**Background**

Several radio stations now send experimental pictures, but people with an ordinary receiver hear them only as a buzz. They need a table-top mechanical television set that connects to the receiver's output and shows the picture. One person watches at a time, from about half a metre, in a darkened living room. The maker is a cabinet works with a small metal shop.

**Goals**

- Show the stations' standard picture: 24 lines, drawn left to right from the top down, 20 times a second. No synchronising signal is sent. The stations run on the same 60 Hz mains as the viewers.
- The picture looks at least 40 mm wide and high.
- It is ready within a minute of switching on. The viewer can bring it into frame, and it then stands without further attention.
- Receivers are all rectangular boxes. Across a shop, this set should not be taken for one.
- Owners can replace the lamp, and can change the fuse without opening the cabinet.

**Constraints**

- 300 sets a year, at a works cost of about 400 dollars each.
- At most 400 mm wide, 420 mm high and 200 mm deep, controls included, and at most 6 kg.
- Mains: 120 V, 60 Hz, from an earthed NEMA 5-15 outlet.
- Receiver output: 180 V DC carrying the picture signal, 20 mA at most, at a polarised two-pin socket.
- No opening admits a finger. Touchable metal that a mains fault could reach is earthed.
- Each cord withstands a 100 N pull. The lamp's mounting takes a 40 N push.
- The set stays upright when tilted 10 degrees.
- The works cannot mould or cast anything larger than a hand. Cabinet fitters assemble the set with hand tools and have no optical bench.

# The design

**Drawing 24 lines without an optical bench**

The scanner must draw 24 lines in one turn and turn 20 times a second, which is 1,200 rpm. A drum of 24 mirrors would be brighter, but each mirror needs its own tilt, and the fitters cannot set that. I choose a flat disc with one hole for each line and a neon lamp behind it. The drilling fixes the geometry once and for all.

The holes are 1.1 mm across, each 1.1 mm further in than the last, so the picture is 24 × 1.1 = 26.4 mm high. Its middle lies 103 mm above the axis, where 15 degrees of arc is 27 mm wide. A steel mask in front has a wedge-shaped opening of the same 15 degrees, so one hole shows at a time.

**A lens instead of a larger disc**

A picture 40 mm wide, seen directly, needs a middle radius of 40 × 24 / 2π = 153 mm. The disc is then about 350 mm across and the cabinet nearly fills the 400 mm limit. Inertia rises about 1.7 times, and the lamp needs a glowing plate over 45 mm wide.

A bought lens of 150 mm focal length, 66 mm in front of the disc, magnifies 150 / (150 − 66) = 1.8 times. The picture then looks 47 mm high. The lens is 100 mm across, and its ring reaches to 2.5 mm from the top wall, so the picture cannot sit higher.

**Using the space the lens needs**

The motor stands in the gap between front panel and disc. Behind the disc it would make the cabinet more than 10 mm deeper and bring mains wiring into the lamp's compartment. From the front, the order is panel, motor, disc, lamp, back. The cabinet is 140 mm deep.

**Holding step with the station**

A speed-controlled commutator motor would need constant nursing. A six-pole synchronous motor on 60 Hz turns at 120 × 60 / 6 = 1,200 rpm and holds step with the station's mains. I take a hysteresis type, which pulls a heavy disc into step, rated 12 mN m.

The disc is 0.8 mm aluminium, 305 mm across, with an inertia of about 0.0018 kg m². Without drag it takes 0.0018 × 126 / 0.012 = 19 s to reach speed. Steel of that thickness is 2.9 times as heavy and takes 55 s before any drag, so it would miss the minute. The disc is wider than its spiral needs. The extra rim hides the bulb and moves cooling air, at the price of drag, which I estimate at 7 mN m.

The motor may lock with the picture out of frame. Turning its body in a cradle would correct that, but needs a bearing and moving leads. A bought 750 ohm rheostat in series does it with one knob: the viewer adds resistance until the disc slips, waits for the frame, and turns back. At 0.13 A it burns at most 0.13² × 750 = 13 W of its 50 W rating. The 0.16 A fuse carrying 1.5 times its rating passes 0.24 A, still inside the rheostat's 0.26 A.

**Lighting the lamp from the receiver**

The neon lamp burns at 150 V, so 30 V remains across a 2.2 kilohm resistor: 14 mA at a steady 180 V, with the signal's swing on top. The resistor is fusible, as a safeguard should the lamp short. The lamp's 38 mm plate overlaps the mask's opening by 3.7 mm or more all round, so the fitters need not adjust it. Its socket stands on a bent steel channel screwed to the floor.

The lamp's leads must pass the disc, whose rim runs 10 mm above the floor. They go under the floor, in a groove of the plinth.

**An eight-sided cabinet from straight strips**

A square case has fewer mitres but looks like a receiver. A round drum needs its wall bent over a former. An octagon, 350 mm across flats, follows the disc and needs only straight cuts.

All eight walls come from one bevelled strip of 9 mm plywood, with pine blocks glued across the mitres. The cost target settles the outside: one strip of 0.5 mm leather hides plain plywood, and only the front and back show mahogany. Both panels are routed with 3 mm rims that hide the leather's edges. Mitred mahogany mouldings frame the front and the window.

The plinth is routed plywood on four turned beech feet. Its raised pad alone carries the cabinet, and the panel rims clear the ledge round it by 1 mm.

**One earthed plate for motor and controls**

A chassis of 1.5 mm steel, cut flat and bent, carries the motor, both toggle switches and the rheostat. Three M5 screws through the front hold it. Each control is nutted to bare metal with a toothed washer, and the earth core has its own stud, so no wood lies in the earth path. The switches have 15.9 mm bushes, which pass the chassis and panel and leave 4.9 mm for escutcheon and ring nut.

The cords and fuse holder sit in a phenolic board inside the lower left wall. A pull on a cord presses the board against the wall, not on its screws.

**Small metalwork and bought parts**

The hub is turned brass, with bore, spigot and disc seat cut in one chucking. The disc is drilled and routed from one zero, then anodised black. Escutcheons are embossed brass, and the knob is pressed in phenolic round a brass insert. Both are small enough for the works.

Motor, capacitor, lamp, socket, lens, switches, rheostat, terminal strips, cords and fasteners are catalogue parts, which also serves the cost.

**Order of assembly**

1. Glue the walls to the front panel and the blocks to the walls, roll on the leather, fix the mouldings and finish the wood.
2. Lay the lamp's leads in the plinth and screw it on. Fit the inlet board.
3. Fit the front panel's wiring parts, then the loaded chassis, and wire up.
4. Fit escutcheons, ring nuts and knob, then lens, felt, ring and mask.
5. Slide the disc on its hub to the motor shaft's shoulder. That sets the gap to the mask without a gauge. Lock it and spin it by hand.
6. Screw in the lamp bracket, connect it, plug in the lamp, test, and close the back.

**Check against the brief**

- Picture standard: met, with 24 holes at 1,200 rpm, left to right and top down. Brightness is to be tested in a darkened room.
- Apparent size: height met, 47 mm against 40. The bottom line, the narrowest, comes to 42 mm, but that sum leaves out the lens's 20 mm thickness and its focal tolerance. Both must be worked in before release.
- Ready within a minute: to be tested. I expect about half a minute with drag.
- Framing and standing still: to be tested. Slip should begin near 300 ohms. The picture stands only for stations on the same mains.
- Not taken for a receiver: met by the octagon.
- Lamp and fuse: met. The lamp unplugs once both plugs are pulled and the back is off, and the fuse unscrews from outside. The back still needs a label about the plugs.
- Size: met, 350 mm wide, 369 mm high, and 171 mm deep from knob to plinth, within 400, 420 and 200.
- Mass: met, 5.2 kg of the 6 allowed.
- Supplies: met for the mains, 120 V at 15 W. The receiver gives 14 mA at a steady 180 V; the signal's peaks are to be tested against its 20 mA. A swing of more than 14 V above 180 V needs a larger resistor.
- Fingers: met. The vents are 5 mm, against a 12 mm test finger, and lens and inlet board close the larger holes.
- Earthing: met in layout; continuity to be tested on each set.
- Cord pull of 100 N: to be tested, because the bushings' grip decides it.
- Lamp push of 40 N: bending in the shelf is 40 × 12.5 / 20 = 25 MPa, against a yield of at least 140 MPa. A push forward or back there pulls the two floor screws with 40 × 177 / 12 = 590 N; their hold in the plywood must be worked out. The bought socket is to be tested.
- Tilt: met. Even with the centre of mass 220 mm up and only 50 mm behind the face, the front feet reach 61 mm ahead of it, and the set tips at 15 degrees, past the 10 asked.
- Works cost: not costed, and must be before release. Straight strips, bent sheet and catalogue parts serve it.

Two weak spots remain. The disc clears the mask by only 3.0 mm, and bending errors in the chassis use up part of that. A tilt of 1.2 degrees closes it at the mask's upper corners, so the chassis drawing needs a tighter limit on the bends. The lamp has no adjustment, so a badly centred plate must be exchanged; the lamp's order must hold it within the 3.7 mm overlap.

design.py (build123d, millimetres) builds the pieces and their assembly, and ends with product, the parts list, where each made piece names the folder of its shop programs. Its other words: bodies: what moves as one, the first standing still; joins: how the copies of a body hold; joints: a tree, each at 0 in the pose drawn; holds_by: the pair that keeps a setting, or hand, or load; flexible: thin and springy; cables: drawn only; order: each copy with the way it comes from, and how far; show: about six seconds of the product at work; in_place: wound, tied or threaded where it sits; yearly: how many are made in a year; spec: the ratings, loads, sizes and flows of such a product. Part 1 of 2:

FILE: design.py
"""Scanning-disc television viewer: 24 lines, 20 pictures a second, in an octagonal cabinet."""
from math import asin, cos, degrees, radians, sin, tan

from build123d import *


# Cabinet. y runs back from the front panel's face; places on the face are measured from the octagon's centre.
SIDES = 8
CORNER = 360 / SIDES
MITRE = CORNER / 2
APOTHEM = 175
DEPTH = 140
RIM = 3  # the panels' rims are this thick and stand this far beyond the covering
FRONT_T, BACK_T, WALL_T, COVER_T = 9, 12, 9, 0.5
CORNER_R = 8
SHELL = APOTHEM - RIM - COVER_T
INSIDE = SHELL - WALL_T
WALL_L = DEPTH - 2 * RIM
BACK_Y = DEPTH - BACK_T
BACK_PLAY, BACK_LEAD_IN = 0.5, 2
BACK_SCREW_Y = BACK_Y + (BACK_T - RIM) / 2
BACK_SCREW_SIDES = [k for k in range(SIDES) if k != SIDES / 2]
INLET_SIDE = 5  # the cords enter by the lower left wall
PLAIN_SIDES = [k for k in BACK_SCREW_SIDES if k != INLET_SIDE]
BACK_PILOT_DEEP = 17
SEAM = 0.5
BLOCK_LEG, BLOCK_LAND, BLOCK_L = 18, 5, 117
VENT_D, VENT_RINGS = 5, [(55, 24), (68, 24), (130, 48)]  # radius, count: the disc draws air in at the inner rings and throws it out at the outer
VENT_FREE_X = 40  # no vent lies behind or above the lamp's terminals
BORDER_W, BORDER_H, WINDOW_BEAD_W, WINDOW_BEAD_H, BEAD_EDGE = 17, 5, 11, 4.5, 2
BRAD_X, BRAD_IN, BRAD_Z = 50, 8, 4.7
WINDOW, WINDOW_R, WINDOW_Z = 72, 8, 103

# Plinth and feet
PLINTH_W, PLINTH_L, PLINTH_T, PLINTH_Y = 171, 165, 18, 68.5
COVE_R, COVE_IN, NOSE_R = 6, 3.5, 3
BAND_H, BAND_IN, QUIRK_H, QUIRK_IN = 3, 1, 1.5, 2
PAD_W, PAD_L, RIM_GAP = 132, WALL_L - 4, 1  # the pad reaches up between the rims and holds them clear of the ledge
FOOT_D, FOOT_H, FOOT_R = 23, 4, 2
FEET = [(x, y) for x in (-73, 73) for y in (-70, 70)]
PEG_D, PEG_L, PEG_PLAY, PEG_HOLE_DEEP = 8, 6, 0.08, 7
PLINTH_SCREWS = [(way * x, y) for x, y in ((36, 28), (20, 120)) for way in (-1, 1)]
PLINTH_PILOT_DEEP = 14
CENTRE = FOOT_H + PLINTH_T + SHELL + COVER_T
FLOOR = CENTRE - INSIDE

# Pilot and clearance holes for the screws
PILOT_22, PILOT_29, CLEAR_29, PILOT_35, PILOT_4 = 1.5, 2, 3.2, 2.5, 2.8
SHEET_PILOT_22, SHEET_PILOT_29 = 1.7, 2.3
CLEAR_M3, CLEAR_35, CLEAR_M4, CLEAR_M5, SINK_4 = 3.4, 4, 4.5, 5.5, 8
PILOT_DEEP = 7

# Controls
KNOB_Z = -78
TOGGLES = [(-59, -117), (59, -117)]
CHASSIS_SCREWS = [(0, 15), (-20.5, -147), (20.5, -147)]
CONTROL_SHAFT, CONTROL_FLAT = 6.35, 5.55  # 1/4 in control shaft with a flat
RHEOSTAT_BUSH, RHEOSTAT_HOLE, RHEOSTAT_KEY, RHEOSTAT_KEY_HOLE = 9.53, 10, 12.7, 3.5  # 3/8-32 bush
RHEOSTAT_D, RHEOSTAT_L, RHEOSTAT_BUSH_L, RHEOSTAT_SHAFT_L = 59, 35, 9.5, 25.4
RHEOSTAT_LUGS = [(x, -36, -29) for x in (-9, 9)]
TOGGLE_BUSH, TOGGLE_HOLE, TOGGLE_BUSH_L = 11.9, 12.2, 15.9  # 15/32-32 bush, 5/8 in long
TOGGLE_KEYWAY, TOGGLE_KEY = (1.85, 1), (1.5, 0.7)  # width, depth into the bush
TOGGLE_PIVOT, TOGGLE_REACH, TOGGLE_TILT, TOGGLE_BALL = TOGGLE_BUSH_L - 3.5, 11, 30, 6
TOGGLE_DROP, BALL_NOTCH_D = TOGGLE_REACH * sin(radians(TOGGLE_TILT)), 7  # a notch lets the ball through the panel
TOGGLE_CASE, TOGGLE_TAGS, TOGGLE_TAG_Z = (17.5, 29, 20), (-7, 7), -25
RHEOSTAT_NUT, TOGGLE_NUT, LOCK_WASHER_T = (12.7, 2.4), (14.3, 2), 0.5  # flats, height: nut and toothed washer earth each control on the chassis
RHEOSTAT_POCKET_D, TOGGLE_POCKET_D, POCKET_DEEP = 34, 22, 3  # room in the panel for the nuts, and air round the rheostat's bush
ESCUTCHEON_T, ESCUTCHEON_W, ESCUTCHEON_H, ESCUTCHEON_TIP = 0.5, 48, 52, (23, 14.5)
ESCUTCHEON_PIN, ESCUTCHEON_PIN_HOLE, ESCUTCHEON_BOSS = 22.5, 1.4, 1.4
REEDS = [(1.02, -0.3), (0.97, 0.9), (0.955, 0.9), (0.925, 0.7), (0.895, 1.3), (0.875, 1.3), (0.845, 0.8), (0.815, 0.95), (0.8, 0.9), (0.74, -0.1)]  # share of the outline, height
KNOB_D, KNOB_NOSE_D, KNOB_H, KNOB_SKIRT, KNOB_CONE, KNOB_BUTTON_D = 32, 23.5, 17.5, 3, 11.5, 14
KNOB_FLUTES, KNOB_GAP = 48, 2.5
KNOB_RECESS_D, KNOB_RECESS, KNOB_SCREW_Z = 19, 3, 7.5
INSERT_D, INSERT_L, INSERT_BORE, INSERT_DEEP = 14, 12, 6.4, 10  # for a 1/4 in shaft

# one hole a line, each a hole's diameter further in
LINES, HOLE_D = 24, 1.1
PICTURE_H = LINES * HOLE_D
SPIRAL = [(WINDOW_Z + (PICTURE_H - HOLE_D) / 2 - i * HOLE_D, 90 - i * 360 / LINES) for i in range(LINES)]
DISC_D, DISC_T, DISC_Y, DISC_GAP = 305, 0.8, 77.5, 3
DISC_PORT_D, DISC_PORTS = 25, [(45, 60 * i) for i in range(6)]  # radius, angle: finger holds, which also pass the vents' air to the motor
FLANGE_D, FLANGE_T, SPIGOT_D, SPIGOT_L, SPIGOT_PLAY = 34, 5.5, 16, 11, 0.04
HUB_SCREWS, HUB_SCREW_R, HUB_SET_Z, HUB_PLAY, WASHER_T = 3, 12, 6.5, 0.02, 2  # the set screw lies behind the disc

# Lens and mask: the disc lies 66 behind a lens of f 150, which magnifies 1.8 times
LENS_D, LENS_EDGE, LENS_BULGE, LENS_SEAT_D, LENS_SEAT_DEEP, LENS_RISE = 100, 3, 8.5, 96, 5, 0.7
RING_D, RING_T, RING_W, RING_EAR_H, RING_R = 114, 12, 146, 56, 8
RING_BORE, RING_REBATE_D, RING_REBATE, FELT_T = 92, 101, 7, 3
RING_SCREWS = [(x, y) for x in (-63, 63) for y in (-16, 16)]
MASK_T, MASK_W, MASK_MARGIN = 1, 100, 1
MASK_DEEP = DISC_Y - DISC_GAP - FRONT_T - RING_T

# Chassis and motor
# Six poles on 60 Hz lock the disc at 1200 rpm, with 12 mN m against 7 of air drag. From about 300 ohm on the rheostat it slips
SHEET_T = 1.5
CHASSIS_Y = FRONT_T + SHEET_T
CONTROL_Y = CHASSIS_Y + LOCK_WASHER_T
CHASSIS_HALF = [(39, 26), (39, -36), (74, -60), (74, -135), (48, -156)]
CHASSIS_R = 4
WING_X, WING_W, EAR_X = 42, 44, 62
EARTH = (0, -122)
EARTH_TAG_Y = CHASSIS_Y + LOCK_WASHER_T  # a toothed washer bites into the chassis, and keeps the nut off the stud's plain shank
CLINCH_M4, CLINCH_M5, STUD_HOLE = 5.4, 6.4, 4
MOTOR_Y, MOTOR_D, MOTOR_L, MOTOR_FLANGE_T, MOTOR_BEARING_D, MOTOR_BEARING_H = 41, 80, 48, 3, 26, 3
ROTOR_D, ROTOR_L = 30, 20
MOTOR_SCREWS = [(x, y) for x in (-53, 53) for y in (-14, 14)]
MOTOR_JOURNAL, MOTOR_SHAFT, MOTOR_FLAT, MOTOR_SHAFT_L = 8, 6.35, 5.55, 16  # 1/4 in shaft end with a flat
MOTOR_SHOULDER = DISC_Y - FLANGE_T - MOTOR_Y  # the hub seats here, which sets the disc's gap to the mask
MOTOR_OUTLET, MOTOR_OUTLET_Z, MOTOR_LEAD_D = -45, -16, 1.8
CAPACITOR_AT, CAPACITOR_CASE, CAPACITOR_EAR_X, CAPACITOR_EAR_T = (-105, 35), (37, 26, 15), 24.5, 3

# Lamp, socket and their bracket, which stands on the floor behind the disc
LAMP_Y, LAMP_D, LAMP_L, LAMP_BASE_D, LAMP_BASE_L, LAMP_PLATE = 104.5, 42, 113, 30, 28, 38
PIN_R, PINS = 8.15, [(45, 3.96), (135, 3.96), (225, 3.18), (315, 3.18)]  # four-pin UX base: angle, diameter
SOCKET_D, SOCKET_H, SOCKET_EAR_X, SOCKET_EAR_T, SOCKET_LUG_R, SOCKET_LUG_Z = 32, 16, 21, 4, 20, 8
SHELF_Z, SHELF_L = 14, 26
POST_Y, POST_W, POST_DEEP, POST_H = 92, 60, 30, INSIDE + SHELF_Z
POST_FOOT_X, POST_FOOT_L, POST_SCREW_X = 46, 24, 39
POST_SCREWS = [(x, POST_Y + POST_DEEP - POST_FOOT_L / 2) for x in (-POST_SCREW_X, POST_SCREW_X)]
LAMP_Z = SHELF_Z + SOCKET_H

# Wiring. All that carries mains lies in front of the disc, and nothing is fixed to the back
CORD_D, LEAD_D = 7, 2
BOARD_Y, BOARD_L, BOARD_W, BOARD_T, BOARD_R = 45, 76, 40, 2.4, 3
BOARD_SCREWS = [(x, y) for x in (-13, 13) for y in (-12, 12)]
FUSE_X, MAINS_X, SIGNAL_X = INLETS = (-26, 0, 26)
INLET_D, BUSH_HOLE, BUSH_FLATS = 17, 12.7, 11.4  # the wall's holes; the board's 1/2 in double-D holes
BUSH_HEAD, BUSH_HEAD_T, BUSH_TAIL, BUSH_BORE = 15.7, 6.6, 9.9, 7.2
HOLDER_THREAD, HOLDER_THREAD_L, HOLDER_L, HOLDER_FLANGE_T, HOLDER_NUT = 12, 10, 24, 5, (16, 3)
HOLDER_CAP_THREAD, HOLDER_CAP_H, HOLDER_TAG_L, HOLDER_TAG_Y = 9, 6, 7, 5
FUSE_D, FUSE_L, FUSE_CAP = 5.2, 20, 5  # 5 x 20 cartridge
DUCT_W, DUCT_DEEP, DUCT_Y = 6, 5, 48  # the lamp's leads pass the disc under the floor, in a groove of the plinth
DUCT_IN, DUCT_SWITCH, DUCT_LAMP = DUCT_HOLES = [(-40, DUCT_Y), (40, DUCT_Y), (8, 104)]
DUCTS = [(DUCT_IN, DUCT_SWITCH), ((DUCT_LAMP[0], DUCT_Y), DUCT_LAMP)]
STRIP_PITCH, STRIP_H, STRIP_WIRE_Z, STRIP_CLAMP_Y, STRIP_BORE, WIRE_D = 8, 6.4, 3.4, 4.2, 2.8, 0.8
STRIP_SCREW_X = (-STRIP_PITCH / 2, STRIP_PITCH / 2)
TERMINALS = [(i * STRIP_PITCH, end * STRIP_CLAMP_Y) for i in (-1, 0, 1) for end in (-1, 1)]
TERMINAL_D, TERMINAL_L, TERMINAL_TIP, TUBE_D = 2.5, 5, STRIP_WIRE_Z - STRIP_BORE / 2 + WIRE_D, 4.4
MOTOR_STRIP_AT, LAMP_STRIP_H = (-105, -30), 55
CLIP_D, CLIP_T, CLIP_LEGS, CLIP_SCREW_X = 4, 1.2, 2.6, 10
PANEL_CLIPS_AT, POST_CLIP_H = [(-72, -8), (-84, -58)], 125
FLAT_WASHER_T, TAG_T = 0.5, 0.3

# Plugs
PLUG_D, PLUG_L, SIGNAL_PLUG_D, SIGNAL_PLUG_L = 35, 51, 22, 18
PLUG_ROOT = 8  # blades and pins are moulded in this deep

UP = (Align.CENTER, Align.CENTER, Align.MIN)
DOWN = (Align.CENTER, Align.CENTER, Align.MAX)


def polar(r, angle):
    return r * cos(radians(angle)), r * sin(radians(angle))


def octagon(apothem, corner=0):
    with BuildSketch() as shape:
        RegularPolygon(apothem, SIDES, major_radius=False, rotation=MITRE)
        if corner:
            fillet(shape.vertices(), corner)
    return shape.sketch


def bent(thickness, *middle):
    """The section of a sheet along its middle line, bent at an inside radius of one thickness."""
    with BuildSketch() as section:
        with BuildLine():
            FilletPolyline(*middle, radius=1.5 * thickness)
        trace(line_width=thickness)
    return section.sketch


# ---- Cabinet

def wiring_pilots():
    """Diameter and places, seen from behind: for the motor's terminal strip, then for its capacitor and the clips."""
    strip = [(dx - MOTOR_STRIP_AT[0], MOTOR_STRIP_AT[1]) for dx in STRIP_SCREW_X]
    capacitor = (CAPACITOR_EAR_X - CAPACITOR_AT[0], CAPACITOR_AT[1])
    return [(PILOT_22, strip), (PILOT_29, [capacitor] + [(CLIP_SCREW_X - x, z) for x, z in PANEL_CLIPS_AT])]


def make_front_panel():
    with BuildPart() as panel:
        extrude(octagon(APOTHEM), RIM)
        extrude(octagon(INSIDE), FRONT_T)
        with BuildSketch():
            with Locations((0, WINDOW_Z)):
                RectangleRounded(WINDOW, WINDOW, WINDOW_R)
            with Locations((0, KNOB_Z)):
                Circle(RHEOSTAT_HOLE / 2)
            with Locations(*TOGGLES):
                Circle(TOGGLE_HOLE / 2)
                with Locations((0, -TOGGLE_DROP)):
                    Circle(BALL_NOTCH_D / 2)
            with Locations(*CHASSIS_SCREWS):
                Circle(CLEAR_M5 / 2)
        extrude(amount=FRONT_T, mode=Mode.SUBTRACT)
        with Locations((0, WINDOW_Z, FRONT_T)):
            Hole(LENS_SEAT_D / 2, LENS_SEAT_DEEP)  # the lens seats on this edge
            with Locations(*RING_SCREWS):
                Hole(PILOT_29 / 2, PILOT_DEEP)
        with Locations((0, 0, FRONT_T)):
            with Locations((0, KNOB_Z)):
                Hole(RHEOSTAT_POCKET_D / 2, POCKET_DEEP)
            with Locations(*TOGGLES):
                Hole(TOGGLE_POCKET_D / 2, POCKET_DEEP)
            for d, places in wiring_pilots():
                with Locations(*places):
                    Hole(d / 2, PILOT_DEEP)
    return panel.part


def vents():
    rings = [polar(r, (i + 0.5) * 360 / count) for r, count in VENT_RINGS for i in range(count)]
    return [(x, y) for x, y in rings if abs(x) > VENT_FREE_X]


def make_back_panel():
    with BuildPart() as panel:
        extrude(octagon(APOTHEM), RIM)
        extrude(octagon(INSIDE - BACK_PLAY), BACK_T)
        chamfer(panel.edges().group_by(Axis.Z)[-1], BACK_LEAD_IN)
        with Locations(*vents()):
            Hole(VENT_D / 2)
        with Locations(*[Rot(0, 0, k * CORNER) * Location((0, INSIDE - BACK_PLAY, DEPTH - BACK_SCREW_Y), (-90, 0, 0)) for k in BACK_SCREW_SIDES]):
            Hole(PILOT_29 / 2, BACK_PILOT_DEEP)
    return panel.part


def wall_section():
    """Bevelled for the mitres, with the outer edges eased under the covering's radius."""
    slope = tan(radians(MITRE))
    ease = CORNER_R * (1 - cos(radians(MITRE)))
    half = [(INSIDE * slope, -WALL_T), ((SHELL - ease) * slope, -ease), ((SHELL - CORNER_R) * slope, 0)]
    return half + [(-x, y) for x, y in reversed(half)]


def make_wall():
    with BuildPart() as wall:
        with BuildSketch():
            Polygon(*wall_section(), align=None)
        extrude(amount=WALL_L)
        with Locations(Location((0, 0, BACK_SCREW_Y - RIM), (-90, 0, 0))):
            Hole(CLEAR_29 / 2)
    return wall.part


def make_inlet_wall():
    blank = make_wall()
    with BuildPart() as wall:
        add(blank)
        with Locations(Location((0, 0, BOARD_Y - RIM), (-90, 0, 0))):
            with Locations(*[(x, 0) for x in INLETS]):
                Hole(INLET_D / 2)
            with Locations(*BOARD_SCREWS):
                Hole(PILOT_29 / 2)
    return wall.part


def inlet_board_outline():
    with BuildSketch() as hole:
        Circle(BUSH_HOLE / 2)
        Rectangle(BUSH_HOLE, BUSH_FLATS, mode=Mode.INTERSECT)
    with BuildSketch() as board:
        RectangleRounded(BOARD_L, BOARD_W, BOARD_R)
        with Locations(*[(x, 0) for x in INLETS]):
            add(hole.sketch, mode=Mode.SUBTRACT)
    return board.sketch


def make_inlet_board():  # a pull on a cord presses it against the wall
    with BuildPart() as board:
        extrude(inlet_board_outline(), BOARD_T)
        with Locations(*BOARD_SCREWS):
            Hole(CLEAR_29 / 2)
    return board.part


def make_bottom_wall():
    with BuildPart() as wall:
        with BuildSketch():
            Polygon(*wall_section(), align=None)
        extrude(amount=WALL_L)
        with Locations(Location((0, -WALL_T, -RIM), (90, 0, 0))):
            with Locations(*PLINTH_SCREWS):
                CounterSinkHole(CLEAR_M4 / 2, SINK_4 / 2, counter_sink_angle=90)
            with Locations(*DUCT_HOLES):
                Hole(DUCT_W / 2)
            with Locations(*POST_SCREWS):
                Hole(PILOT_35 / 2)
    return wall.part


def block_section():
    x, y = polar(BLOCK_LEG, -MITRE)
    return [(0, 0), (-x, y), (-x, y - BLOCK_LAND), (x, y - BLOCK_LAND), (x, y)]


def make_corner_block():
    with BuildPart() as block:
        with BuildSketch():
            Polygon(*block_section(), align=None)
        extrude(amount=BLOCK_L)
    return block.part


def make_covering():
    with BuildPart() as covering:
        with BuildSketch():
            add(octagon(SHELL + COVER_T, CORNER_R + COVER_T))
            add(octagon(SHELL, CORNER_R), mode=Mode.SUBTRACT)
            with Locations((0, -SHELL)):
                Rectangle(SEAM, RIM, mode=Mode.SUBTRACT)
        extrude(amount=WALL_L)
        with Locations(*[Rot(0, 0, k * CORNER) * Location((0, SHELL, BACK_SCREW_Y - RIM), (90, 0, 0)) for k in BACK_SCREW_SIDES]):
            Cylinder(CLEAR_29 / 2, RIM, mode=Mode.SUBTRACT)
        with Locations(*[Rot(0, 0, INLET_SIDE * CORNER) * Location((x, SHELL, BOARD_Y - RIM), (90, 0, 0)) for x in INLETS]):
            Cylinder(INLET_D / 2, RIM, mode=Mode.SUBTRACT)
        for d, places in ((CLEAR_M4, PLINTH_SCREWS), (DUCT_W, DUCT_HOLES)):
            with Locations(*[Location((-x, -SHELL, y - RIM), (90, 0, 0)) for x, y in places]):
                Cylinder(d / 2, RIM, mode=Mode.SUBTRACT)
    return covering.part


def border_section():
    with BuildSketch() as section:
        with BuildLine():
            Polyline((2 - BORDER_W, BEAD_EDGE), (-BORDER_W, BEAD_EDGE), (-BORDER_W, 0), (0, 0), (0, BEAD_EDGE))
            TangentArc((5 - BORDER_W, BORDER_H), (0, BEAD_EDGE), tangent=(1, 0))
            TangentArc((5 - BORDER_W, BORDER_H), (2 - BORDER_W, BEAD_EDGE), tangent=(-1, 0))
        make_face()
    return section.sketch


def window_bead_section():
    with BuildSketch() as section:
        with BuildLine():
            Polyline((1 - WINDOW_BEAD_W, BEAD_EDGE), (-WINDOW_BEAD_W, BEAD_EDGE), (-WINDOW_BEAD_W, 0), (0, 0), (0, BEAD_EDGE), (-1, BEAD_EDGE))
            ThreePointArc((-1, BEAD_EDGE), (-WINDOW_BEAD_W / 2, WINDOW_BEAD_H), (1 - WINDOW_BEAD_W, BEAD_EDGE))
        make_face()
    return section.sketch


def mitred(section, apothem, mitre):
    """One side of a frame, with its outer edge on the x axis."""
    half = apothem * tan(radians(mitre))
    with BuildPart() as strip:
        with BuildSketch(Plane.YZ):
            add(section)
        extrude(amount=half, both=True)
        with BuildSketch():
            Polygon((half, 0), (-half, 0), (0, -apothem), align=None)
        extrude(amount=BORDER_H, mode=Mode.INTERSECT)
    return strip.part


def make_border_moulding():
    return mitred(border_section(), APOTHEM, MITRE)


def make_window_moulding():
    return mitred(window_bead_section(), WINDOW / 2 + WINDOW_BEAD_W, 45)


def plinth_section(width):
    edge, ledge, shelf = width / 2, PLINTH_T - RIM - RIM_GAP, PLINTH_T - RIM - COVE_R
    with BuildSketch() as section:
        with BuildLine():
            Polyline((0, 0), (edge - BAND_IN, 0), (edge - BAND_IN, BAND_H), (edge - QUIRK_IN, BAND_H), (edge - QUIRK_IN, BAND_H + QUIRK_H),
                     (edge, BAND_H + QUIRK_H), (edge, shelf - NOSE_R))
            CenterArc((edge - NOSE_R, shelf - NOSE_R), NOSE_R, 0, 90)
            Line((edge - NOSE_R, shelf), (edge - COVE_IN, shelf))
            cove = CenterArc((edge - COVE_IN, shelf + COVE_R), COVE_R, 270, degrees(asin(RIM_GAP / COVE_R)) - 90)
            Line(cove @ 1, (0, ledge))
            mirror(about=Plane.YZ)
        make_face()
    return section.sketch


def make_plinth():
    with BuildPart() as plinth:
        extrude(Plane.XZ * plinth_section(PLINTH_W), PLINTH_L, both=True)
        extrude(Plane.YZ * plinth_section(PLINTH_L), PLINTH_W, both=True, mode=Mode.INTERSECT)
        with Locations((0, DEPTH / 2 - PLINTH_Y)):
            Box(PAD_W, PAD_L, PLINTH_T, align=UP)
        with Locations(*[(x, y - PLINTH_Y, PLINTH_T) for x, y in PLINTH_SCREWS]):
            Hole(PILOT_4 / 2, PLINTH_PILOT_DEEP)
        with BuildSketch(Plane((0, -PLINTH_Y, PLINTH_T))):
            for start, end in DUCTS:
                SlotCenterPoint((Vector(start) + Vector(end)) / 2, end, DUCT_W)
        extrude(amount=-DUCT_DEEP, mode=Mode.SUBTRACT)
        with Locations(*FEET):
            Cylinder(PEG_D / 2, PEG_HOLE_DEEP, align=UP, mode=Mode.SUBTRACT)
    return plinth.part


def make_foot():
    with BuildPart() as foot:
        Cylinder(FOOT_D / 2, FOOT_H, align=DOWN)
        fillet(foot.edges().sort_by(Axis.Z)[0], FOOT_R)
        Cylinder((PEG_D - PEG_PLAY) / 2, PEG_L, align=UP)
    return foot.part

# ---- Escutcheon and knob

def shield():
    x, y = ESCUTCHEON_TIP
    with BuildSketch() as shape:
        with BuildLine():
            flank = TangentArc((ESCUTCHEON_W / 2, 0), (x, 9), tangent=(0, 1))
            TangentArc(flank @ 1, ESCUTCHEON_TIP, tangent=flank % 1)
            crown = TangentArc((0, ESCUTCHEON_H / 2), (15, 19.5), tangent=(1, 0))
            TangentArc(crown @ 1, ESCUTCHEON_TIP, tangent=crown % 1)
            mirror(about=Plane.XZ)
            mirror(about=Plane.YZ)
        make_face()
    return shape.sketch


def escutcheon_relief():
    """The face of the embossing punch: a flat field, a reeded border, and a boss between two leaves for each pin."""
    with BuildPart() as leaf:
        with BuildSketch():
            Ellipse(4.2, 2.6)
            split(bisect_by=Plane.XZ)
        revolve(axis=Axis.X)
    with BuildPart() as relief:
        loft([Pos(0, 0, z) * scale(shield(), share) for share, z in REEDS], ruled=True)
        Box(1.5 * ESCUTCHEON_H, 1.5 * ESCUTCHEON_H, 10, align=DOWN)
        with PolarLocations(ESCUTCHEON_PIN, 2, 90):
            Cone(3.4, 1.8, ESCUTCHEON_BOSS, align=UP)
            with Locations(Location((-0.6, 5, -0.9), (0, 0, 105)), Location((-0.6, -5, -0.9), (0, 0, 75))):
                add(leaf.part)
    return relief.part


def make_escutcheon():
    relief = escutcheon_relief()
    with BuildPart() as plate:
        add(Pos(0, 0, ESCUTCHEON_T) * relief)
        add(relief, mode=Mode.SUBTRACT)
        extrude(shield(), 5, both=True, mode=Mode.INTERSECT)
        Hole(TOGGLE_HOLE / 2)
        with PolarLocations(ESCUTCHEON_PIN, 2, 90):
            Hole(ESCUTCHEON_PIN_HOLE / 2)
    return plate.part


def knob_moulding():
    rim, nose = KNOB_D / 2, KNOB_NOSE_D / 2
    with BuildPart() as knob:
        with BuildSketch(Plane.XZ) as section:
            Polygon((0, KNOB_RECESS), (KNOB_RECESS_D / 2 - 0.2, KNOB_RECESS), (KNOB_RECESS_D / 2, 0), (rim, 0), (rim - 0.2, KNOB_SKIRT), (nose + 0.7, KNOB_CONE),
                    (nose, KNOB_CONE), (nose - 0.3, KNOB_H - 0.7), (KNOB_BUTTON_D / 2, KNOB_H - 0.7), (KNOB_BUTTON_D / 2 - 0.7, KNOB_H), (0, KNOB_H), align=None)
            fillet(section.vertices().group_by(Axis.Y)[-2].sort_by(Axis.X)[-1], 2.5)
        revolve(axis=Axis.Z)
        with PolarLocations(0, KNOB_FLUTES):
            with Locations(Plane((rim - 0.2, 0, KNOB_SKIRT + 0.7), z_dir=(nose - rim + 1.2, 0, KNOB_CONE - KNOB_SKIRT))):
                Cone(0.75, 0.6, KNOB_CONE - KNOB_SKIRT + 0.5, align=UP, mode=Mode.SUBTRACT)
        with Locations((0, 0, KNOB_RECESS)):
            Cylinder(INSERT_D / 2, INSERT_L, align=UP, mode=Mode.SUBTRACT)
    return knob.part


def insert_blank():  # knurled, in the knob's coordinates
    with BuildPart() as insert:
        with Locations((0, 0, KNOB_RECESS)):
            Cylinder(INSERT_D / 2, INSERT_L, align=UP)
            Cylinder(INSERT_BORE / 2, INSERT_DEEP, align=UP, mode=Mode.SUBTRACT)
    return insert.part


def cross_drilled(blank, d):
    """The set screw's hole goes through knob and insert after moulding."""
    with BuildPart() as piece:
        add(blank)
        with Locations(Location((0, 0, KNOB_SCREW_Z), (90, 0, 0))):
            Cylinder(d / 2, KNOB_D, align=UP, mode=Mode.SUBTRACT)
    return piece.part


def make_knob():
    return cross_drilled(knob_moulding(), CLEAR_M3)


def make_knob_insert():
    return cross_drilled(insert_blank(), 3)  # M3


# ---- Lens mount and mask

def lens_ring_outline():
    with BuildSketch() as shape:
        Circle(RING_D / 2)
        Rectangle(RING_W, RING_EAR_H)
        fillet(shape.vertices(), RING_R)
        Circle(RING_BORE / 2, mode=Mode.SUBTRACT)
    return shape.sketch


def make_lens_ring():
    with BuildPart() as ring:
        extrude(lens_ring_outline(), RING_T)
        with Locations((0, 0, RING_T)):
            Hole(RING_REBATE_D / 2, RING_REBATE)
        with Locations(*RING_SCREWS):
            Hole(CLEAR_29 / 2)
    return ring.part


def make_lens_felt():
    with BuildPart() as felt:
        Cylinder(LENS_D / 2, FELT_T, align=UP)
        Hole(RING_BORE / 2)
    return felt.part


def mask_opening():
    """A wedge one hole spacing wide, with a margin above and below the spiral's travel."""
    low, high = (WINDOW_Z + way * (PICTURE_H / 2 + MASK_MARGIN) for way in (-1, 1))
    with BuildSketch() as opening:
        with Locations((0, -WINDOW_Z)):
            Circle(high)
            Circle(low, mode=Mode.SUBTRACT)
            Polygon((0, 0), polar(2 * high, 90 - 180 / LINES), polar(2 * high, 90 + 180 / LINES), align=None, mode=Mode.INTERSECT)
    return opening.sketch


def make_mask():
    x, low, high = (MASK_W - MASK_T) / 2, MASK_T / 2, MASK_DEEP - MASK_T / 2
    with BuildPart() as mask:
        section = bent(MASK_T, (-RING_W / 2, low), (-x, low), (-x, high), (x, high), (x, low), (RING_W / 2, low))
        extrude(Plane.XZ * section, RING_EAR_H / 2, both=True)
        extrude(mask_opening(), MASK_DEEP, both=True, mode=Mode.SUBTRACT)
        with Locations(*RING_SCREWS):
            Hole(CLEAR_29 / 2)
    return mask.part


# ---- Chassis, disc and lamp bracket

def chassis_plate():
    with BuildSketch() as plate:
        Polygon(*[(-x, y) for x, y in CHASSIS_HALF], *reversed(CHASSIS_HALF), align=None)
        fillet(plate.vertices(), CHASSIS_R)
        with Locations(*TOGGLES):
            Circle(TOGGLE_HOLE / 2, mode=Mode.SUBTRACT)
            with Locations((0, TOGGLE_BUSH / 2)):
                Rectangle(TOGGLE_KEY[0], 2 * TOGGLE_KEY[1])  # keeps the switch from turning
        with Locations((0, KNOB_Z)):
            Circle(RHEOSTAT_HOLE / 2, mode=Mode.SUBTRACT)
        with Locations((0, KNOB_Z + RHEOSTAT_KEY)):
            Circle(RHEOSTAT_KEY_HOLE / 2, mode=Mode.SUBTRACT)
        with Locations(EARTH):
            Circle(STUD_HOLE / 2, mode=Mode.SUBTRACT)
    return plate.sketch


def make_chassis():
    x, low, high = WING_X + SHEET_T / 2, SHEET_T / 2, MOTOR_Y - FRONT_T - SHEET_T / 2
    with BuildPart() as chassis:
        section = bent(SHEET_T, (-EAR_X, high), (-x, high), (-x, low), (x, low), (x, high), (EAR_X, high))
        extrude(Plane.XZ * section, WING_W / 2, both=True)
        extrude(chassis_plate(), SHEET_T)
        with Locations(*CHASSIS_SCREWS):
            Hole(CLINCH_M5 / 2)
        with Locations(*MOTOR_SCREWS):
            Hole(CLINCH_M4 / 2)
    return chassis.part


def make_hub():
    with BuildPart() as hub:
        Cylinder(FLANGE_D / 2, FLANGE_T, align=DOWN)
        Cylinder((SPIGOT_D - SPIGOT_PLAY) / 2, SPIGOT_L, align=UP)
        Hole((MOTOR_SHAFT + HUB_PLAY) / 2)
        with PolarLocations(HUB_SCREW_R, HUB_SCREWS, 90):
            Hole(3 / 2)  # M3
        with Locations(Location((0, 0, HUB_SET_Z), (90, 0, 0))):
            Cylinder(4 / 2, SPIGOT_D, align=UP, mode=Mode.SUBTRACT)  # M4
    return hub.part


def make_disc():
    with BuildPart() as disc:
        Cylinder(DISC_D / 2, DISC_T, align=UP)
        Hole(SPIGOT_D / 2)
        with PolarLocations(HUB_SCREW_R, HUB_SCREWS, 90):
            Hole(CLEAR_M3 / 2)
        with Locations(*[polar(r, angle) for r, angle in SPIRAL]):
            Hole(HOLE_D / 2)
        with Locations(*[polar(r, angle) for r, angle in DISC_PORTS]):
            Hole(DISC_PORT_D / 2)
    return disc.part


def make_clamp_washer():
    with BuildPart() as washer:
        Cylinder(FLANGE_D / 2, WASHER_T, align=UP)
        Hole(SPIGOT_D / 2 + 0.2)
        with PolarLocations(HUB_SCREW_R, HUB_SCREWS, 90):
            Hole(CLEAR_M3 / 2)
    return washer.part


def post_pilots():
    """Diameter and place, for the lamp's terminal strip and the clip above it."""
    return [(SHEET_PILOT_22, (x, LAMP_STRIP_H)) for x in STRIP_SCREW_X] + [(SHEET_PILOT_29, (CLIP_SCREW_X, POST_CLIP_H))]


def make_lamp_bracket():
    """A channel with two feet and a shelf; its web stands between the disc and the lamp's leads."""
    x, middle, ends = (POST_W - SHEET_T) / 2, SHEET_T / 2, 3 * SHEET_T
    with BuildPart() as bracket:
        channel = bent(SHEET_T, (-x, POST_DEEP), (-x, middle), (x, middle), (x, POST_DEEP))
        extrude(Plane.XZ.offset(-POST_H / 2) * channel, POST_H / 2 - ends, both=True)
        shelf = bent(SHEET_T, (POST_H - 2 * ends, middle), (POST_H - middle, middle), (POST_H - middle, SHELF_L))
        extrude(Plane.YZ * shelf, POST_W / 2 - 2 * SHEET_T, both=True)
        for way in (-1, 1):
            foot = bent(SHEET_T, (way * x, 2 * ends), (way * x, middle), (way * POST_FOOT_X, middle))
            extrude(Plane.XY.offset(POST_DEEP - POST_FOOT_L / 2) * foot, POST_FOOT_L / 2, both=True)
        with Locations(*[Location((u, 0, y - POST_Y), (90, 0, 0)) for u, y in POST_SCREWS]):
            Hole(CLEAR_35 / 2)
        with Locations(*[Location((u, POST_H, LAMP_Y - POST_Y), (-90, 0, 0)) for u in (-SOCKET_EAR_X, SOCKET_EAR_X)]):
            Hole(CLEAR_M3 / 2, SHEET_T)
        for d, place in post_pilots():
            with Locations(place):
                Hole(d / 2)
    return bracket.part


# ---- Bought: optics and lamp

def make_lens():
    with BuildPart() as lens:
        with BuildSketch(Plane.XZ):
            with BuildLine():
                TangentArc((0, LENS_EDGE + LENS_BULGE), (LENS_D / 2, LENS_EDGE), tangent=(1, 0))
                Line((LENS_D / 2, LENS_EDGE), (LENS_D / 2, 0))
                TangentArc((0, -LENS_BULGE), (LENS_D / 2, 0), tangent=(1, 0))
                Line((0, -LENS_BULGE), (0, LENS_EDGE + LENS_BULGE))
            make_face()
        revolve(axis=Axis.Z)
    return lens.part


def make_lamp_bulb():
    with BuildPart() as bulb:
        with BuildSketch(Plane.XZ) as section:
            Polygon((0, LAMP_BASE_L), (LAMP_BASE_D / 2 - 1, LAMP_BASE_L), (LAMP_D / 2, LAMP_BASE_L + 12), (LAMP_D / 2, LAMP_L), (0, LAMP_L), align=None)
            fillet(section.vertices().group_by(Axis.Y)[-1].sort_by(Axis.X)[-1], 16)
        revolve(axis=Axis.Z)
        offset(amount=-1, openings=bulb.faces().sort_by(Axis.Z)[0])
    return bulb.part


def make_lamp_plates():
    with BuildPart() as plates:
        for x, y in ((4, -1), (-4, 1)):  # the cathode faces the disc
            with Locations((0, y, WINDOW_Z - LAMP_Z)):
                Box(LAMP_PLATE, 0.6, LAMP_PLATE)
                with Locations((x, 0)):
                    Cylinder(0.6, WINDOW_Z - LAMP_Z - LAMP_BASE_L / 2, align=DOWN)  # lead wire
    return plates.part


def make_lamp_base():
    pins, plates = make_lamp_pins(), make_lamp_plates()
    with BuildPart() as base:
        Cylinder(LAMP_BASE_D / 2, LAMP_BASE_L, align=UP)
        add([pins, plates], mode=Mode.SUBTRACT)
        with Locations(Location((0, 0, LAMP_BASE_L / 2), (90, 0, 0))):
            Cylinder(1, LAMP_BASE_D / 2 + 2, align=UP)  # the locating pin points at the disc
    return base.part


def make_lamp_pins():
    with BuildPart() as pins:
        for angle, d in PINS:
            with Locations((*polar(PIN_R, angle), -14)):
                Cylinder(d / 2, 20, align=UP)
    return pins.part


def make_socket_contacts():
    with BuildPart() as contacts:
        for angle, d in PINS:
            with Locations(Rot(0, 0, angle) * Pos(PIN_R, 0, SOCKET_LUG_Z)):
                Cylinder(2.5, 10)
                Box(SOCKET_LUG_R + 2 - PIN_R, 3.5, 0.5, align=(Align.MIN, Align.CENTER, Align.MAX))
                Hole(d / 2 - 0.01)
    return contacts.part


def make_socket_body():
    contacts = make_socket_contacts()
    with BuildPart() as body:
        with BuildSketch():
            SlotCenterToCenter(2 * SOCKET_EAR_X, 10)
        extrude(amount=SOCKET_EAR_T)
        Cylinder(SOCKET_D / 2, SOCKET_H, align=UP)
        with Locations((-SOCKET_EAR_X, 0), (SOCKET_EAR_X, 0)):
            Hole(CLEAR_M3 / 2)
        with Locations(*[(*polar(PIN_R, angle), SOCKET_H) for angle, d in PINS]):
            Hole(2.2, SOCKET_H - 1)
        add(contacts, mode=Mode.SUBTRACT)
    return body.part


def make_resistor():
    """Bridges the outer poles of the lamp's terminal strip, and stands clear of the bracket."""
    x, low, top = STRIP_PITCH, STRIP_WIRE_Z + (WIRE_D - STRIP_BORE) / 2, (20, 10)
    lead = [(1, low), (12, low), top]
    with BuildPart() as resistor:
        with BuildLine():
            FilletPolyline(*[(-x, y, z) for y, z in lead], *[(x, y, z) for y, z in reversed(lead)], radius=1.5)
        with BuildSketch(Plane((-x, *lead[0]), z_dir=(0, 1, 0))):
            Circle(WIRE_D / 2)
        sweep()
        with Locations((0, *top)):
            Cylinder(2.25, 11, rotation=(0, 90, 0))
    return resistor.part


# ---- Bought: motor and its capacitor

def make_motor_stator():
    with BuildPart() as stator:
        Cylinder(MOTOR_D / 2, MOTOR_L)
        fillet(stator.edges().filter_by(GeomType.CIRCLE), 4)
        Cylinder(MOTOR_BEARING_D / 2, MOTOR_L / 2 + MOTOR_BEARING_H, align=UP)
        with BuildSketch():
            RectangleRounded(2 * EAR_X, WING_W, 6)
        extrude(amount=MOTOR_FLANGE_T)
        with Locations(*MOTOR_SCREWS):
            Hole(CLEAR_M4 / 2)
        with Locations(Rot(0, 0, MOTOR_OUTLET) * Location((0, 0, MOTOR_OUTLET_Z), (0, 90, 0))):
            Cylinder(3.5, MOTOR_D / 2 + 2, align=UP)  # its three leads leave here
        Cylinder(ROTOR_D / 2 + 0.3, ROTOR_L + 0.2, mode=Mode.SUBTRACT)
        Hole(MOTOR_JOURNAL / 2 + 0.04)
    return stator.part


def make_motor_rotor():
    with BuildPart() as rotor:
        Cylinder(ROTOR_D / 2, ROTOR_L)
        with Locations((0, 0, MOTOR_SHOULDER)):
            Cylinder(MOTOR_JOURNAL / 2, MOTOR_SHOULDER + MOTOR_L / 2, align=DOWN)
            Cylinder(MOTOR_SHAFT / 2, MOTOR_SHAFT_L, align=UP)
            with Locations((0, -MOTOR_FLAT, MOTOR_SHAFT_L)):
                Box(MOTOR_SHAFT, MOTOR_SHAFT, MOTOR_SHAFT_L / 2, align=DOWN, mode=Mode.SUBTRACT)
    return rotor.part


def make_capacitor():
    with BuildPart() as case:
        Box(*CAPACITOR_CASE, align=UP)
        fillet(case.edges().filter_by(Axis.Y), 1)
        with BuildSketch():
            with Locations((CAPACITOR_EAR_X - 1.5, 0)):
                RectangleRounded(13, 12, 4)
        extrude(amount=CAPACITOR_EAR_T)
        with Locations((CAPACITOR_EAR_X, 0)):
            Hole(CLEAR_M3 / 2)
    return case.part


# ---- Bought: controls

def make_rheostat_body():
    with BuildPart() as body:
        Cylinder(RHEOSTAT_D / 2, RHEOSTAT_L, align=DOWN)
        fillet(body.edges().filter_by(GeomType.CIRCLE), 3)
        Cylinder(RHEOSTAT_BUSH / 2, RHEOSTAT_BUSH_L, align=UP)
        with Locations((0, RHEOSTAT_KEY)):
            Cylinder(1.5, LOCK_WASHER_T + SHEET_T, align=UP)
        with Locations(*RHEOSTAT_LUGS):
            Box(4, 14, 0.6, align=(Align.CENTER, Align.MIN, Align.CENTER))
        Cylinder(CONTROL_SHAFT / 2 + 0.04, RHEOSTAT_BUSH_L, align=UP, mode=Mode.SUBTRACT)
    return body.part


def make_rheostat_shaft():
    with BuildPart() as shaft:
        Cylinder(CONTROL_SHAFT / 2, RHEOSTAT_SHAFT_L, align=UP)
        with Locations((0, -CONTROL_FLAT, RHEOSTAT_SHAFT_L)):
            Box(CONTROL_SHAFT, CONTROL_SHAFT, 9, align=DOWN, mode=Mode.SUBTRACT)
    return shaft.part


def make_panel_nut(d, flats, high):
    with BuildPart() as nut:
        with BuildSketch():
            RegularPolygon(flats / 2, 6, major_radius=False)
        extrude(amount=high)
        Hole(d / 2)
    return nut.part


def make_lock_washer(bore, d):  # its teeth are drawn flat
    with BuildPart() as washer:
        Cylinder(d / 2, LOCK_WASHER_T, align=UP)
        Hole(bore / 2)
    return washer.part


def make_toggle_body():
    with BuildPart() as body:
        Box(*TOGGLE_CASE, align=DOWN)
        chamfer(body.edges().group_by(Axis.Z)[0], 1)
        Cylinder(TOGGLE_BUSH / 2, TOGGLE_BUSH_L, align=UP)
        chamfer(body.edges().sort_by(Axis.Z)[-1], 0.6)
        with Locations((0, 0, TOGGLE_BUSH_L)):
            Hole(4.05, 8)
        with Locations((0, TOGGLE_BUSH / 2)):
            Box(TOGGLE_KEYWAY[0], 2 * TOGGLE_KEYWAY[1], TOGGLE_BUSH_L, align=UP, mode=Mode.SUBTRACT)
        with Locations(*[(0, y, -TOGGLE_CASE[2]) for y in TOGGLE_TAGS]):
            Box(6.3, 0.8, 8, align=DOWN)
    return body.part


def make_toggle_lever():
    with BuildPart() as lever:
        with Locations(Location((0, 0, TOGGLE_PIVOT), (TOGGLE_TILT, 0, 0))):
            Sphere(4)
            Cylinder(1.7, TOGGLE_REACH, align=UP)
            with Locations((0, 0, TOGGLE_REACH)):
                Sphere(TOGGLE_BALL / 2)
    return lever.part


def make_ring_nut():
    with BuildPart() as nut:
        Cylinder(7.75, 2.2, align=UP)
        chamfer(nut.edges().sort_by(Axis.Z)[-1], 0.6)
        Hole(TOGGLE_BUSH / 2)
    return nut.part


# ---- Bought: wiring

def make_strip_housing():
    with BuildPart() as housing:
        Box(3 * STRIP_PITCH - 3, 5.1, 2.5, align=UP)
        with GridLocations(STRIP_PITCH, 1, 3, 1):
            Box(STRIP_PITCH - 1, 16.5, STRIP_H, align=UP)
            with Locations(Location((0, 0, STRIP_WIRE_Z), (90, 0, 0))):
                Hole(2.23)
        with Locations(*TERMINALS):
            with Locations((0, 0, 6)):
                Cylinder(3.05, 7, align=UP)
                Cylinder(2.25, 7, align=UP, mode=Mode.SUBTRACT)
            with Locations((0, 0, STRIP_WIRE_Z)):
                Cylinder(1.75, 7, align=UP, mode=Mode.SUBTRACT)
        with GridLocations(STRIP_PITCH, 1, 2, 1):
            Hole(1.35)
    return housing.part


def make_strip_tubes():
    with BuildPart() as tubes:
        with GridLocations(STRIP_PITCH, 1, 3, 1):
            with Locations(Location((0, 0, STRIP_WIRE_Z), (90, 0, 0))):
                Cylinder(TUBE_D / 2, 12.5)
                Hole(STRIP_BORE / 2)
        with Locations(*[(x, y, TERMINAL_TIP) for x, y in TERMINALS]):
            Cylinder(TERMINAL_D / 2, TERMINAL_L, align=UP, mode=Mode.SUBTRACT)
    return tubes.part


def make_terminal_screws():  # turned down on their wires
    with BuildPart() as screws:
        with Locations(*[(x, y, TERMINAL_TIP + TERMINAL_L) for x, y in TERMINALS]):
            Cylinder(TERMINAL_D / 2, TERMINAL_L, align=DOWN)
            Cylinder(2, 1.75, align=UP)
    return screws.part


def make_holder_contacts():
    """A sleeve with a side tag for the fuse's outer end, and a pad with an end tag for its inner one."""
    with BuildPart() as contacts:
        with Locations((0, 0, -HOLDER_THREAD_L)):
            Cylinder(FUSE_D / 2 + 0.4, HOLDER_THREAD_L - 1, align=UP)
            Box(2.8, HOLDER_TAG_Y, 0.5, align=(Align.CENTER, Align.MIN, Align.MIN))
            with Locations((0, HOLDER_TAG_Y)):
                Box(2.8, 0.5, HOLDER_TAG_L, align=(Align.CENTER, Align.MAX, Align.MAX))
        Hole(FUSE_D / 2)
        with Locations((0, 0, -FUSE_L)):
            Cylinder(FUSE_D / 2, 1, align=DOWN)
            Box(2.8, 0.5, HOLDER_L - FUSE_L + HOLDER_TAG_L, align=DOWN)
    return contacts.part

def make_holder_body():
    contacts = make_holder_contacts()
    with BuildPart() as body:
        Cylinder(HOLDER_THREAD / 2, HOLDER_THREAD_L, align=DOWN)
        Box(HOLDER_THREAD, BUSH_FLATS - 0.2, HOLDER_THREAD_L, align=DOWN, mode=Mode.INTERSECT)
        Cylinder(4, HOLDER_L, align=DOWN)
        Cylinder(BUSH_HEAD / 2, HOLDER_FLANGE_T, align=UP)
        Cylinder(HOLDER_CAP_THREAD / 2, HOLDER_FLANGE_T, align=UP, mode=Mode.SUBTRACT)
        Cylinder(FUSE_D / 2 + 0.2, FUSE_L, align=DOWN, mode=Mode.SUBTRACT)
        add(contacts, mode=Mode.SUBTRACT)
    return body.part


def make_holder_cap():  # the spring that presses the fuse home is left out
    with BuildPart() as cap:
        Cylinder(HOLDER_CAP_THREAD / 2, HOLDER_FLANGE_T, align=UP)
        with Locations((0, 0, HOLDER_FLANGE_T)):
            Cylinder(6.5, HOLDER_CAP_H, align=UP)
        with Locations((0, 0, HOLDER_FLANGE_T + HOLDER_CAP_H)):
            Box(13, 1.5, 4, mode=Mode.SUBTRACT)
    return cap.part


def make_fuse():
    with BuildPart() as fuse:
        Cylinder(FUSE_D / 2 - 0.2, FUSE_L)
        with Locations(*[(0, 0, way * (FUSE_L - FUSE_CAP) / 2) for way in (-1, 1)]):
            Cylinder(FUSE_D / 2, FUSE_CAP)
    return fuse.part


def make_strain_relief():
    with BuildPart() as bush:
        Cylinder(BUSH_HOLE / 2 - 0.1, BOARD_T + 0.1, align=DOWN)
        with Locations((0, 0, -BUSH_TAIL)):
            Cone(BUSH_HOLE / 2 - 0.9, BUSH_HOLE / 2 + 0.5, BUSH_TAIL - BOARD_T - 0.1, align=UP)  # snaps behind the board
        Box(BUSH_HEAD, BUSH_FLATS - 0.2, BUSH_TAIL, align=DOWN, mode=Mode.INTERSECT)
        with BuildSketch():
            Circle(BUSH_HEAD / 2)
            Rectangle(BUSH_HEAD, BUSH_FLATS + 2.4, mode=Mode.INTERSECT)
        extrude(amount=BUSH_HEAD_T)
        fillet(bush.faces().sort_by(Axis.Z)[-1].edges(), 0.8)
        Hole(BUSH_BORE / 2)
        with Locations((0, 0.5, -BUSH_TAIL), (0, -0.5, -0.35 * BUSH_TAIL), (0, 0.5, 0.4 * BUSH_HEAD_T)):
            Cylinder(BUSH_BORE / 2, 0.4 * BUSH_TAIL, align=UP, mode=Mode.SUBTRACT)  # the ridges between these bend and grip the cord
        Box(BUSH_HEAD, 0.3, BUSH_TAIL, align=DOWN, mode=Mode.SUBTRACT)  # the split between its halves
        Box(BUSH_HEAD, 0.3, BUSH_HEAD_T, align=(Align.MAX, Align.CENTER, Align.MIN), mode=Mode.SUBTRACT)
    return bush.part


def make_lead_clip():
    r, b = (CLIP_D + CLIP_T) / 2, 1 + CLIP_T / 2  # to the middle of the band: the loop, the upper leg's bend
    loop, leg, end = r + CLIP_T / 2, CLIP_LEGS - CLIP_T / 2, CLIP_SCREW_X + 5
    fall = degrees(asin((loop - leg - b) / (r + b)))
    x = (r + b) * cos(radians(fall))
    with BuildPart() as band:
        with BuildSketch(Plane.XZ):
            with BuildLine():
                Line((end, CLIP_T / 2), (0, CLIP_T / 2))
                CenterArc((0, loop), r, -90, -270 - fall)
                CenterArc((x, leg + b), b, 180 - fall, 90 + fall)
                Line((x, leg), (end, leg))
            trace(line_width=CLIP_T)
        extrude(amount=5, both=True)
        with Locations((CLIP_SCREW_X, 0)):
            Hole(2.2)
    return band.part


def make_solder_tag():
    with BuildPart() as tag:
        with BuildSketch():
            Circle(3.5)
            with Locations((0, -7)):
                SlotOverall(14, 3.5, rotation=90)
        extrude(amount=TAG_T)
        Hole(2.15)
    return tag.part


def make_plug_body():
    r, blades = PLUG_D / 2, make_plug_blades()
    with BuildPart() as body:
        with BuildSketch(Plane.XZ):
            Polygon((0, 6), (5, 6), (5, 0), (9, 0), (r - 2, 4), (r - 1, 7), (r - 1, 13), (r - 2, 14), (r, 15), (r, 36), (r - 1, 36), (r - 1, 42),
                    (r, 42), (r, 45), (r - 2, 46), (r - 2, PLUG_L), (0, PLUG_L), align=None)
        revolve(axis=Axis.Z)
        with PolarLocations(0, 28):
            with Locations(Plane((10, 0, 0.3), z_dir=(r - 11, 0, 4))):
                Cylinder(0.7, 9, align=UP, mode=Mode.SUBTRACT)
        add(blades, mode=Mode.SUBTRACT)
    return body.part


def make_plug_band():
    with BuildPart() as band:
        with Locations((0, 0, 36)):
            Cylinder(PLUG_D / 2 - 0.3, 6, align=UP)
        Hole(PLUG_D / 2 - 1)
    return band.part


def make_plug_blades():  # NEMA 5-15P
    with BuildPart() as blades:
        with Locations((0, 0, PLUG_L - PLUG_ROOT)):
            with Locations((-6.35, 3), (6.35, 3)):
                Box(1.52, 6.35, PLUG_ROOT + 16, align=UP)
            with Locations((0, -8.9)):
                Cylinder(2.38, PLUG_ROOT + 19, align=UP)
    return blades.part


def make_signal_plug():
    pins = make_signal_pins()
    with BuildPart() as plug:
        Cylinder(SIGNAL_PLUG_D / 2, SIGNAL_PLUG_L, align=UP)
        fillet(plug.edges().sort_by(Axis.Z)[0], 3)
        with PolarLocations(SIGNAL_PLUG_D / 2 + 0.3, 16, 180 / 16):
            Hole(1)
        add(pins, mode=Mode.SUBTRACT)
    return plug.part


def make_signal_pins():  # unequal, so that the plate toward the disc is the one that glows
    with BuildPart() as pins:
        for x, d in ((-5, 3.2), (5, 4)):
            with Locations((x, 0, SIGNAL_PLUG_L - PLUG_ROOT)):
                Cylinder(d / 2, PLUG_ROOT + 12, align=UP)
    return pins.part


# ---- Bought: fasteners

def make_screw(d, length, head, high, point=0):
    """A screw or nail with a domed head; a wood screw has a point."""
    with BuildPart() as screw:
        Cylinder(head / 2, high, align=UP)
        fillet(screw.edges().sort_by(Axis.Z)[-1], min(0.8 * high, 0.4 * head))
        Cylinder(d / 2, length - point, align=DOWN)
        if point:
            with Locations((0, 0, -length)):
                Cone(d / 10, d / 2, point, align=UP)
        if d > 2:
            with Locations((0, 0, high)):
                Box(head, d / 4, high, mode=Mode.SUBTRACT)
    return screw.part


def make_brad():
    with BuildPart() as brad:
        with BuildSketch(Plane.XZ):
            Polygon((0, 0), (0, -15), (0.05, -15), (0.5, -13.4), (0.5, -1.1), (0.75, -0.5), (0.75, 0), align=None)
        revolve(axis=Axis.Z)
    return brad.part


def make_countersunk_screw(d, length):
    with BuildPart() as screw:
        with BuildSketch(Plane.XZ):
            Polygon((0, 0), (0, -length), (d / 20, -length), (d / 2, 1.2 * d - length), (d / 2, -d / 2), (d, 0), align=None)
        revolve(axis=Axis.Z)
    return screw.part


def make_set_screw(d, length):
    with BuildPart() as screw:
        Cylinder(d / 2, length, align=DOWN)
        chamfer(screw.edges().sort_by(Axis.Z)[0], 0.12 * d)
        with BuildSketch():
            RegularPolygon(d / 4, 6, major_radius=False)
        extrude(amount=-2, mode=Mode.SUBTRACT)
    return screw.part


def make_stud():
    with BuildPart() as stud:
        Cylinder(STUD_HOLE / 2, 8, align=UP)
        chamfer(stud.edges().sort_by(Axis.Z)[-1], 0.5)
    return stud.part


def make_lock_nut(d, flats):
    with BuildPart() as nut:
        with BuildSketch():
            RegularPolygon(flats / 2, 6, major_radius=False, rotation=30)
        extrude(amount=0.8 * d)
        with Locations((0, 0, 0.8 * d)):
            Cone(0.47 * flats, 0.4 * flats, 0.2 * d + 1, align=UP)
        Hole(d / 2)
    return nut.part


def make_washer():
    with BuildPart() as washer:
        Cylinder(3.5, FLAT_WASHER_T, align=UP)
        Hole(1.6)
    return washer.part


def make_clinch_nut(d, shank, body):
    with BuildPart() as nut:
        Cylinder(body / 2, 2, align=UP)
        Cylinder(shank / 2, 0.9, align=DOWN)
        Hole(d / 2)
    return nut.part


# ---- Places

def front(x, z, y):
    """On the cabinet's face, with the piece's z toward the viewer."""
    return Location((x, y, CENTRE + z), (90, 0, 0))


def rear(x, z, y):
    """The same, with the piece's z toward the back."""
    return front(x, z, y) * Rot(0, 180, 0)


def side(k, apothem, y):
    """On side k of the octagon, counted from the top, with the piece's y outward."""
    return rear(0, 0, y) * Rot(0, 0, k * CORNER) * Pos(0, apothem)


CONTROLS = [(0, KNOB_Z), *TOGGLES]
BORDERS = [front(0, 0, 0) * Rot(0, 0, k * CORNER) * Pos(0, APOTHEM) for k in range(SIDES)]
KNOB = front(0, KNOB_Z, -KNOB_GAP)
RHEOSTAT = front(0, KNOB_Z, CONTROL_Y)
SWITCHES = [front(x, z, CONTROL_Y) for x, z in TOGGLES]
MOTOR = rear(0, 0, MOTOR_Y)
CAPACITOR = rear(*CAPACITOR_AT, FRONT_T)
DISC = rear(0, 0, DISC_Y)
POST = rear(0, -INSIDE, POST_Y)
SOCKET = Pos(0, LAMP_Y, CENTRE + SHELF_Z)
LAMP = Pos(0, LAMP_Y, CENTRE + LAMP_Z)
BOARD = side(INLET_SIDE, INSIDE, BOARD_Y) * Rot(-90, 0, 0)
HOLDER = BOARD * Pos(FUSE_X, 0)
MOTOR_STRIP, LAMP_STRIP = STRIPS = [rear(*MOTOR_STRIP_AT, FRONT_T), POST * Pos(0, LAMP_STRIP_H, SHEET_T)]
MOTOR_CLIP, MAINS_CLIP, LAMP_CLIP = CLIPS = [*[rear(x, z, FRONT_T) for x, z in PANEL_CLIPS_AT], POST * Pos(0, POST_CLIP_H, SHEET_T)]
PLUG = Location(Plane((-252, 21, PLUG_D / 2), x_dir=(5, -2, 0), z_dir=(2, 5, 0)))
SIGNAL_PLUG = Location(Plane((-270, 172, SIGNAL_PLUG_D / 2), x_dir=(3, -4, 0), z_dir=(4, 3, 0)))

if __name__ == "__main__":
    wall, block, foot, escutcheon = make_wall(), make_corner_block(), make_foot(), make_escutcheon()
    border, window_moulding = make_border_moulding(), make_window_moulding()
    brad, pin = make_brad(), make_screw(1.2, 8, 2.4, 0.9, 1.9)
    slotted_screw, disc_screw, socket_screw = make_screw(5, 14, 9.5, 3.6), make_screw(3, 8, 5.6, 2.4), make_screw(3, 10, 5.6, 2.4)
    back_screw, ring_screw, small_screw = (make_screw(2.9, length, 5.5, 2.4, 2.3) for length in (25, 19, 9.5))
    bracket_screw, motor_screw = make_screw(3.5, 9.5, 6.6, 2.9, 2.8), make_screw(4, 8, 8, 3.1)
    strip_screw, plinth_screw = make_screw(2.2, 13, 4.2, 1.8, 1.8), make_countersunk_screw(4, 20)
    small_nut, washer, lead_clip, strain_relief = make_lock_nut(3, 5.5), make_washer(), make_lead_clip(), make_strain_relief()
    clinch_nut, motor_nut = make_clinch_nut(5, CLINCH_M5, 8.7), make_clinch_nut(4, CLINCH_M4, 7.9)
    assembly = Compound(children=[
        rear(0, 0, 0) * make_front_panel(),  # Front panel-1
        *[side(k, SHELL, RIM) * wall for k in PLAIN_SIDES],  # Wall
        side(INLET_SIDE, SHELL, RIM) * make_inlet_wall(),  # Inlet wall-1
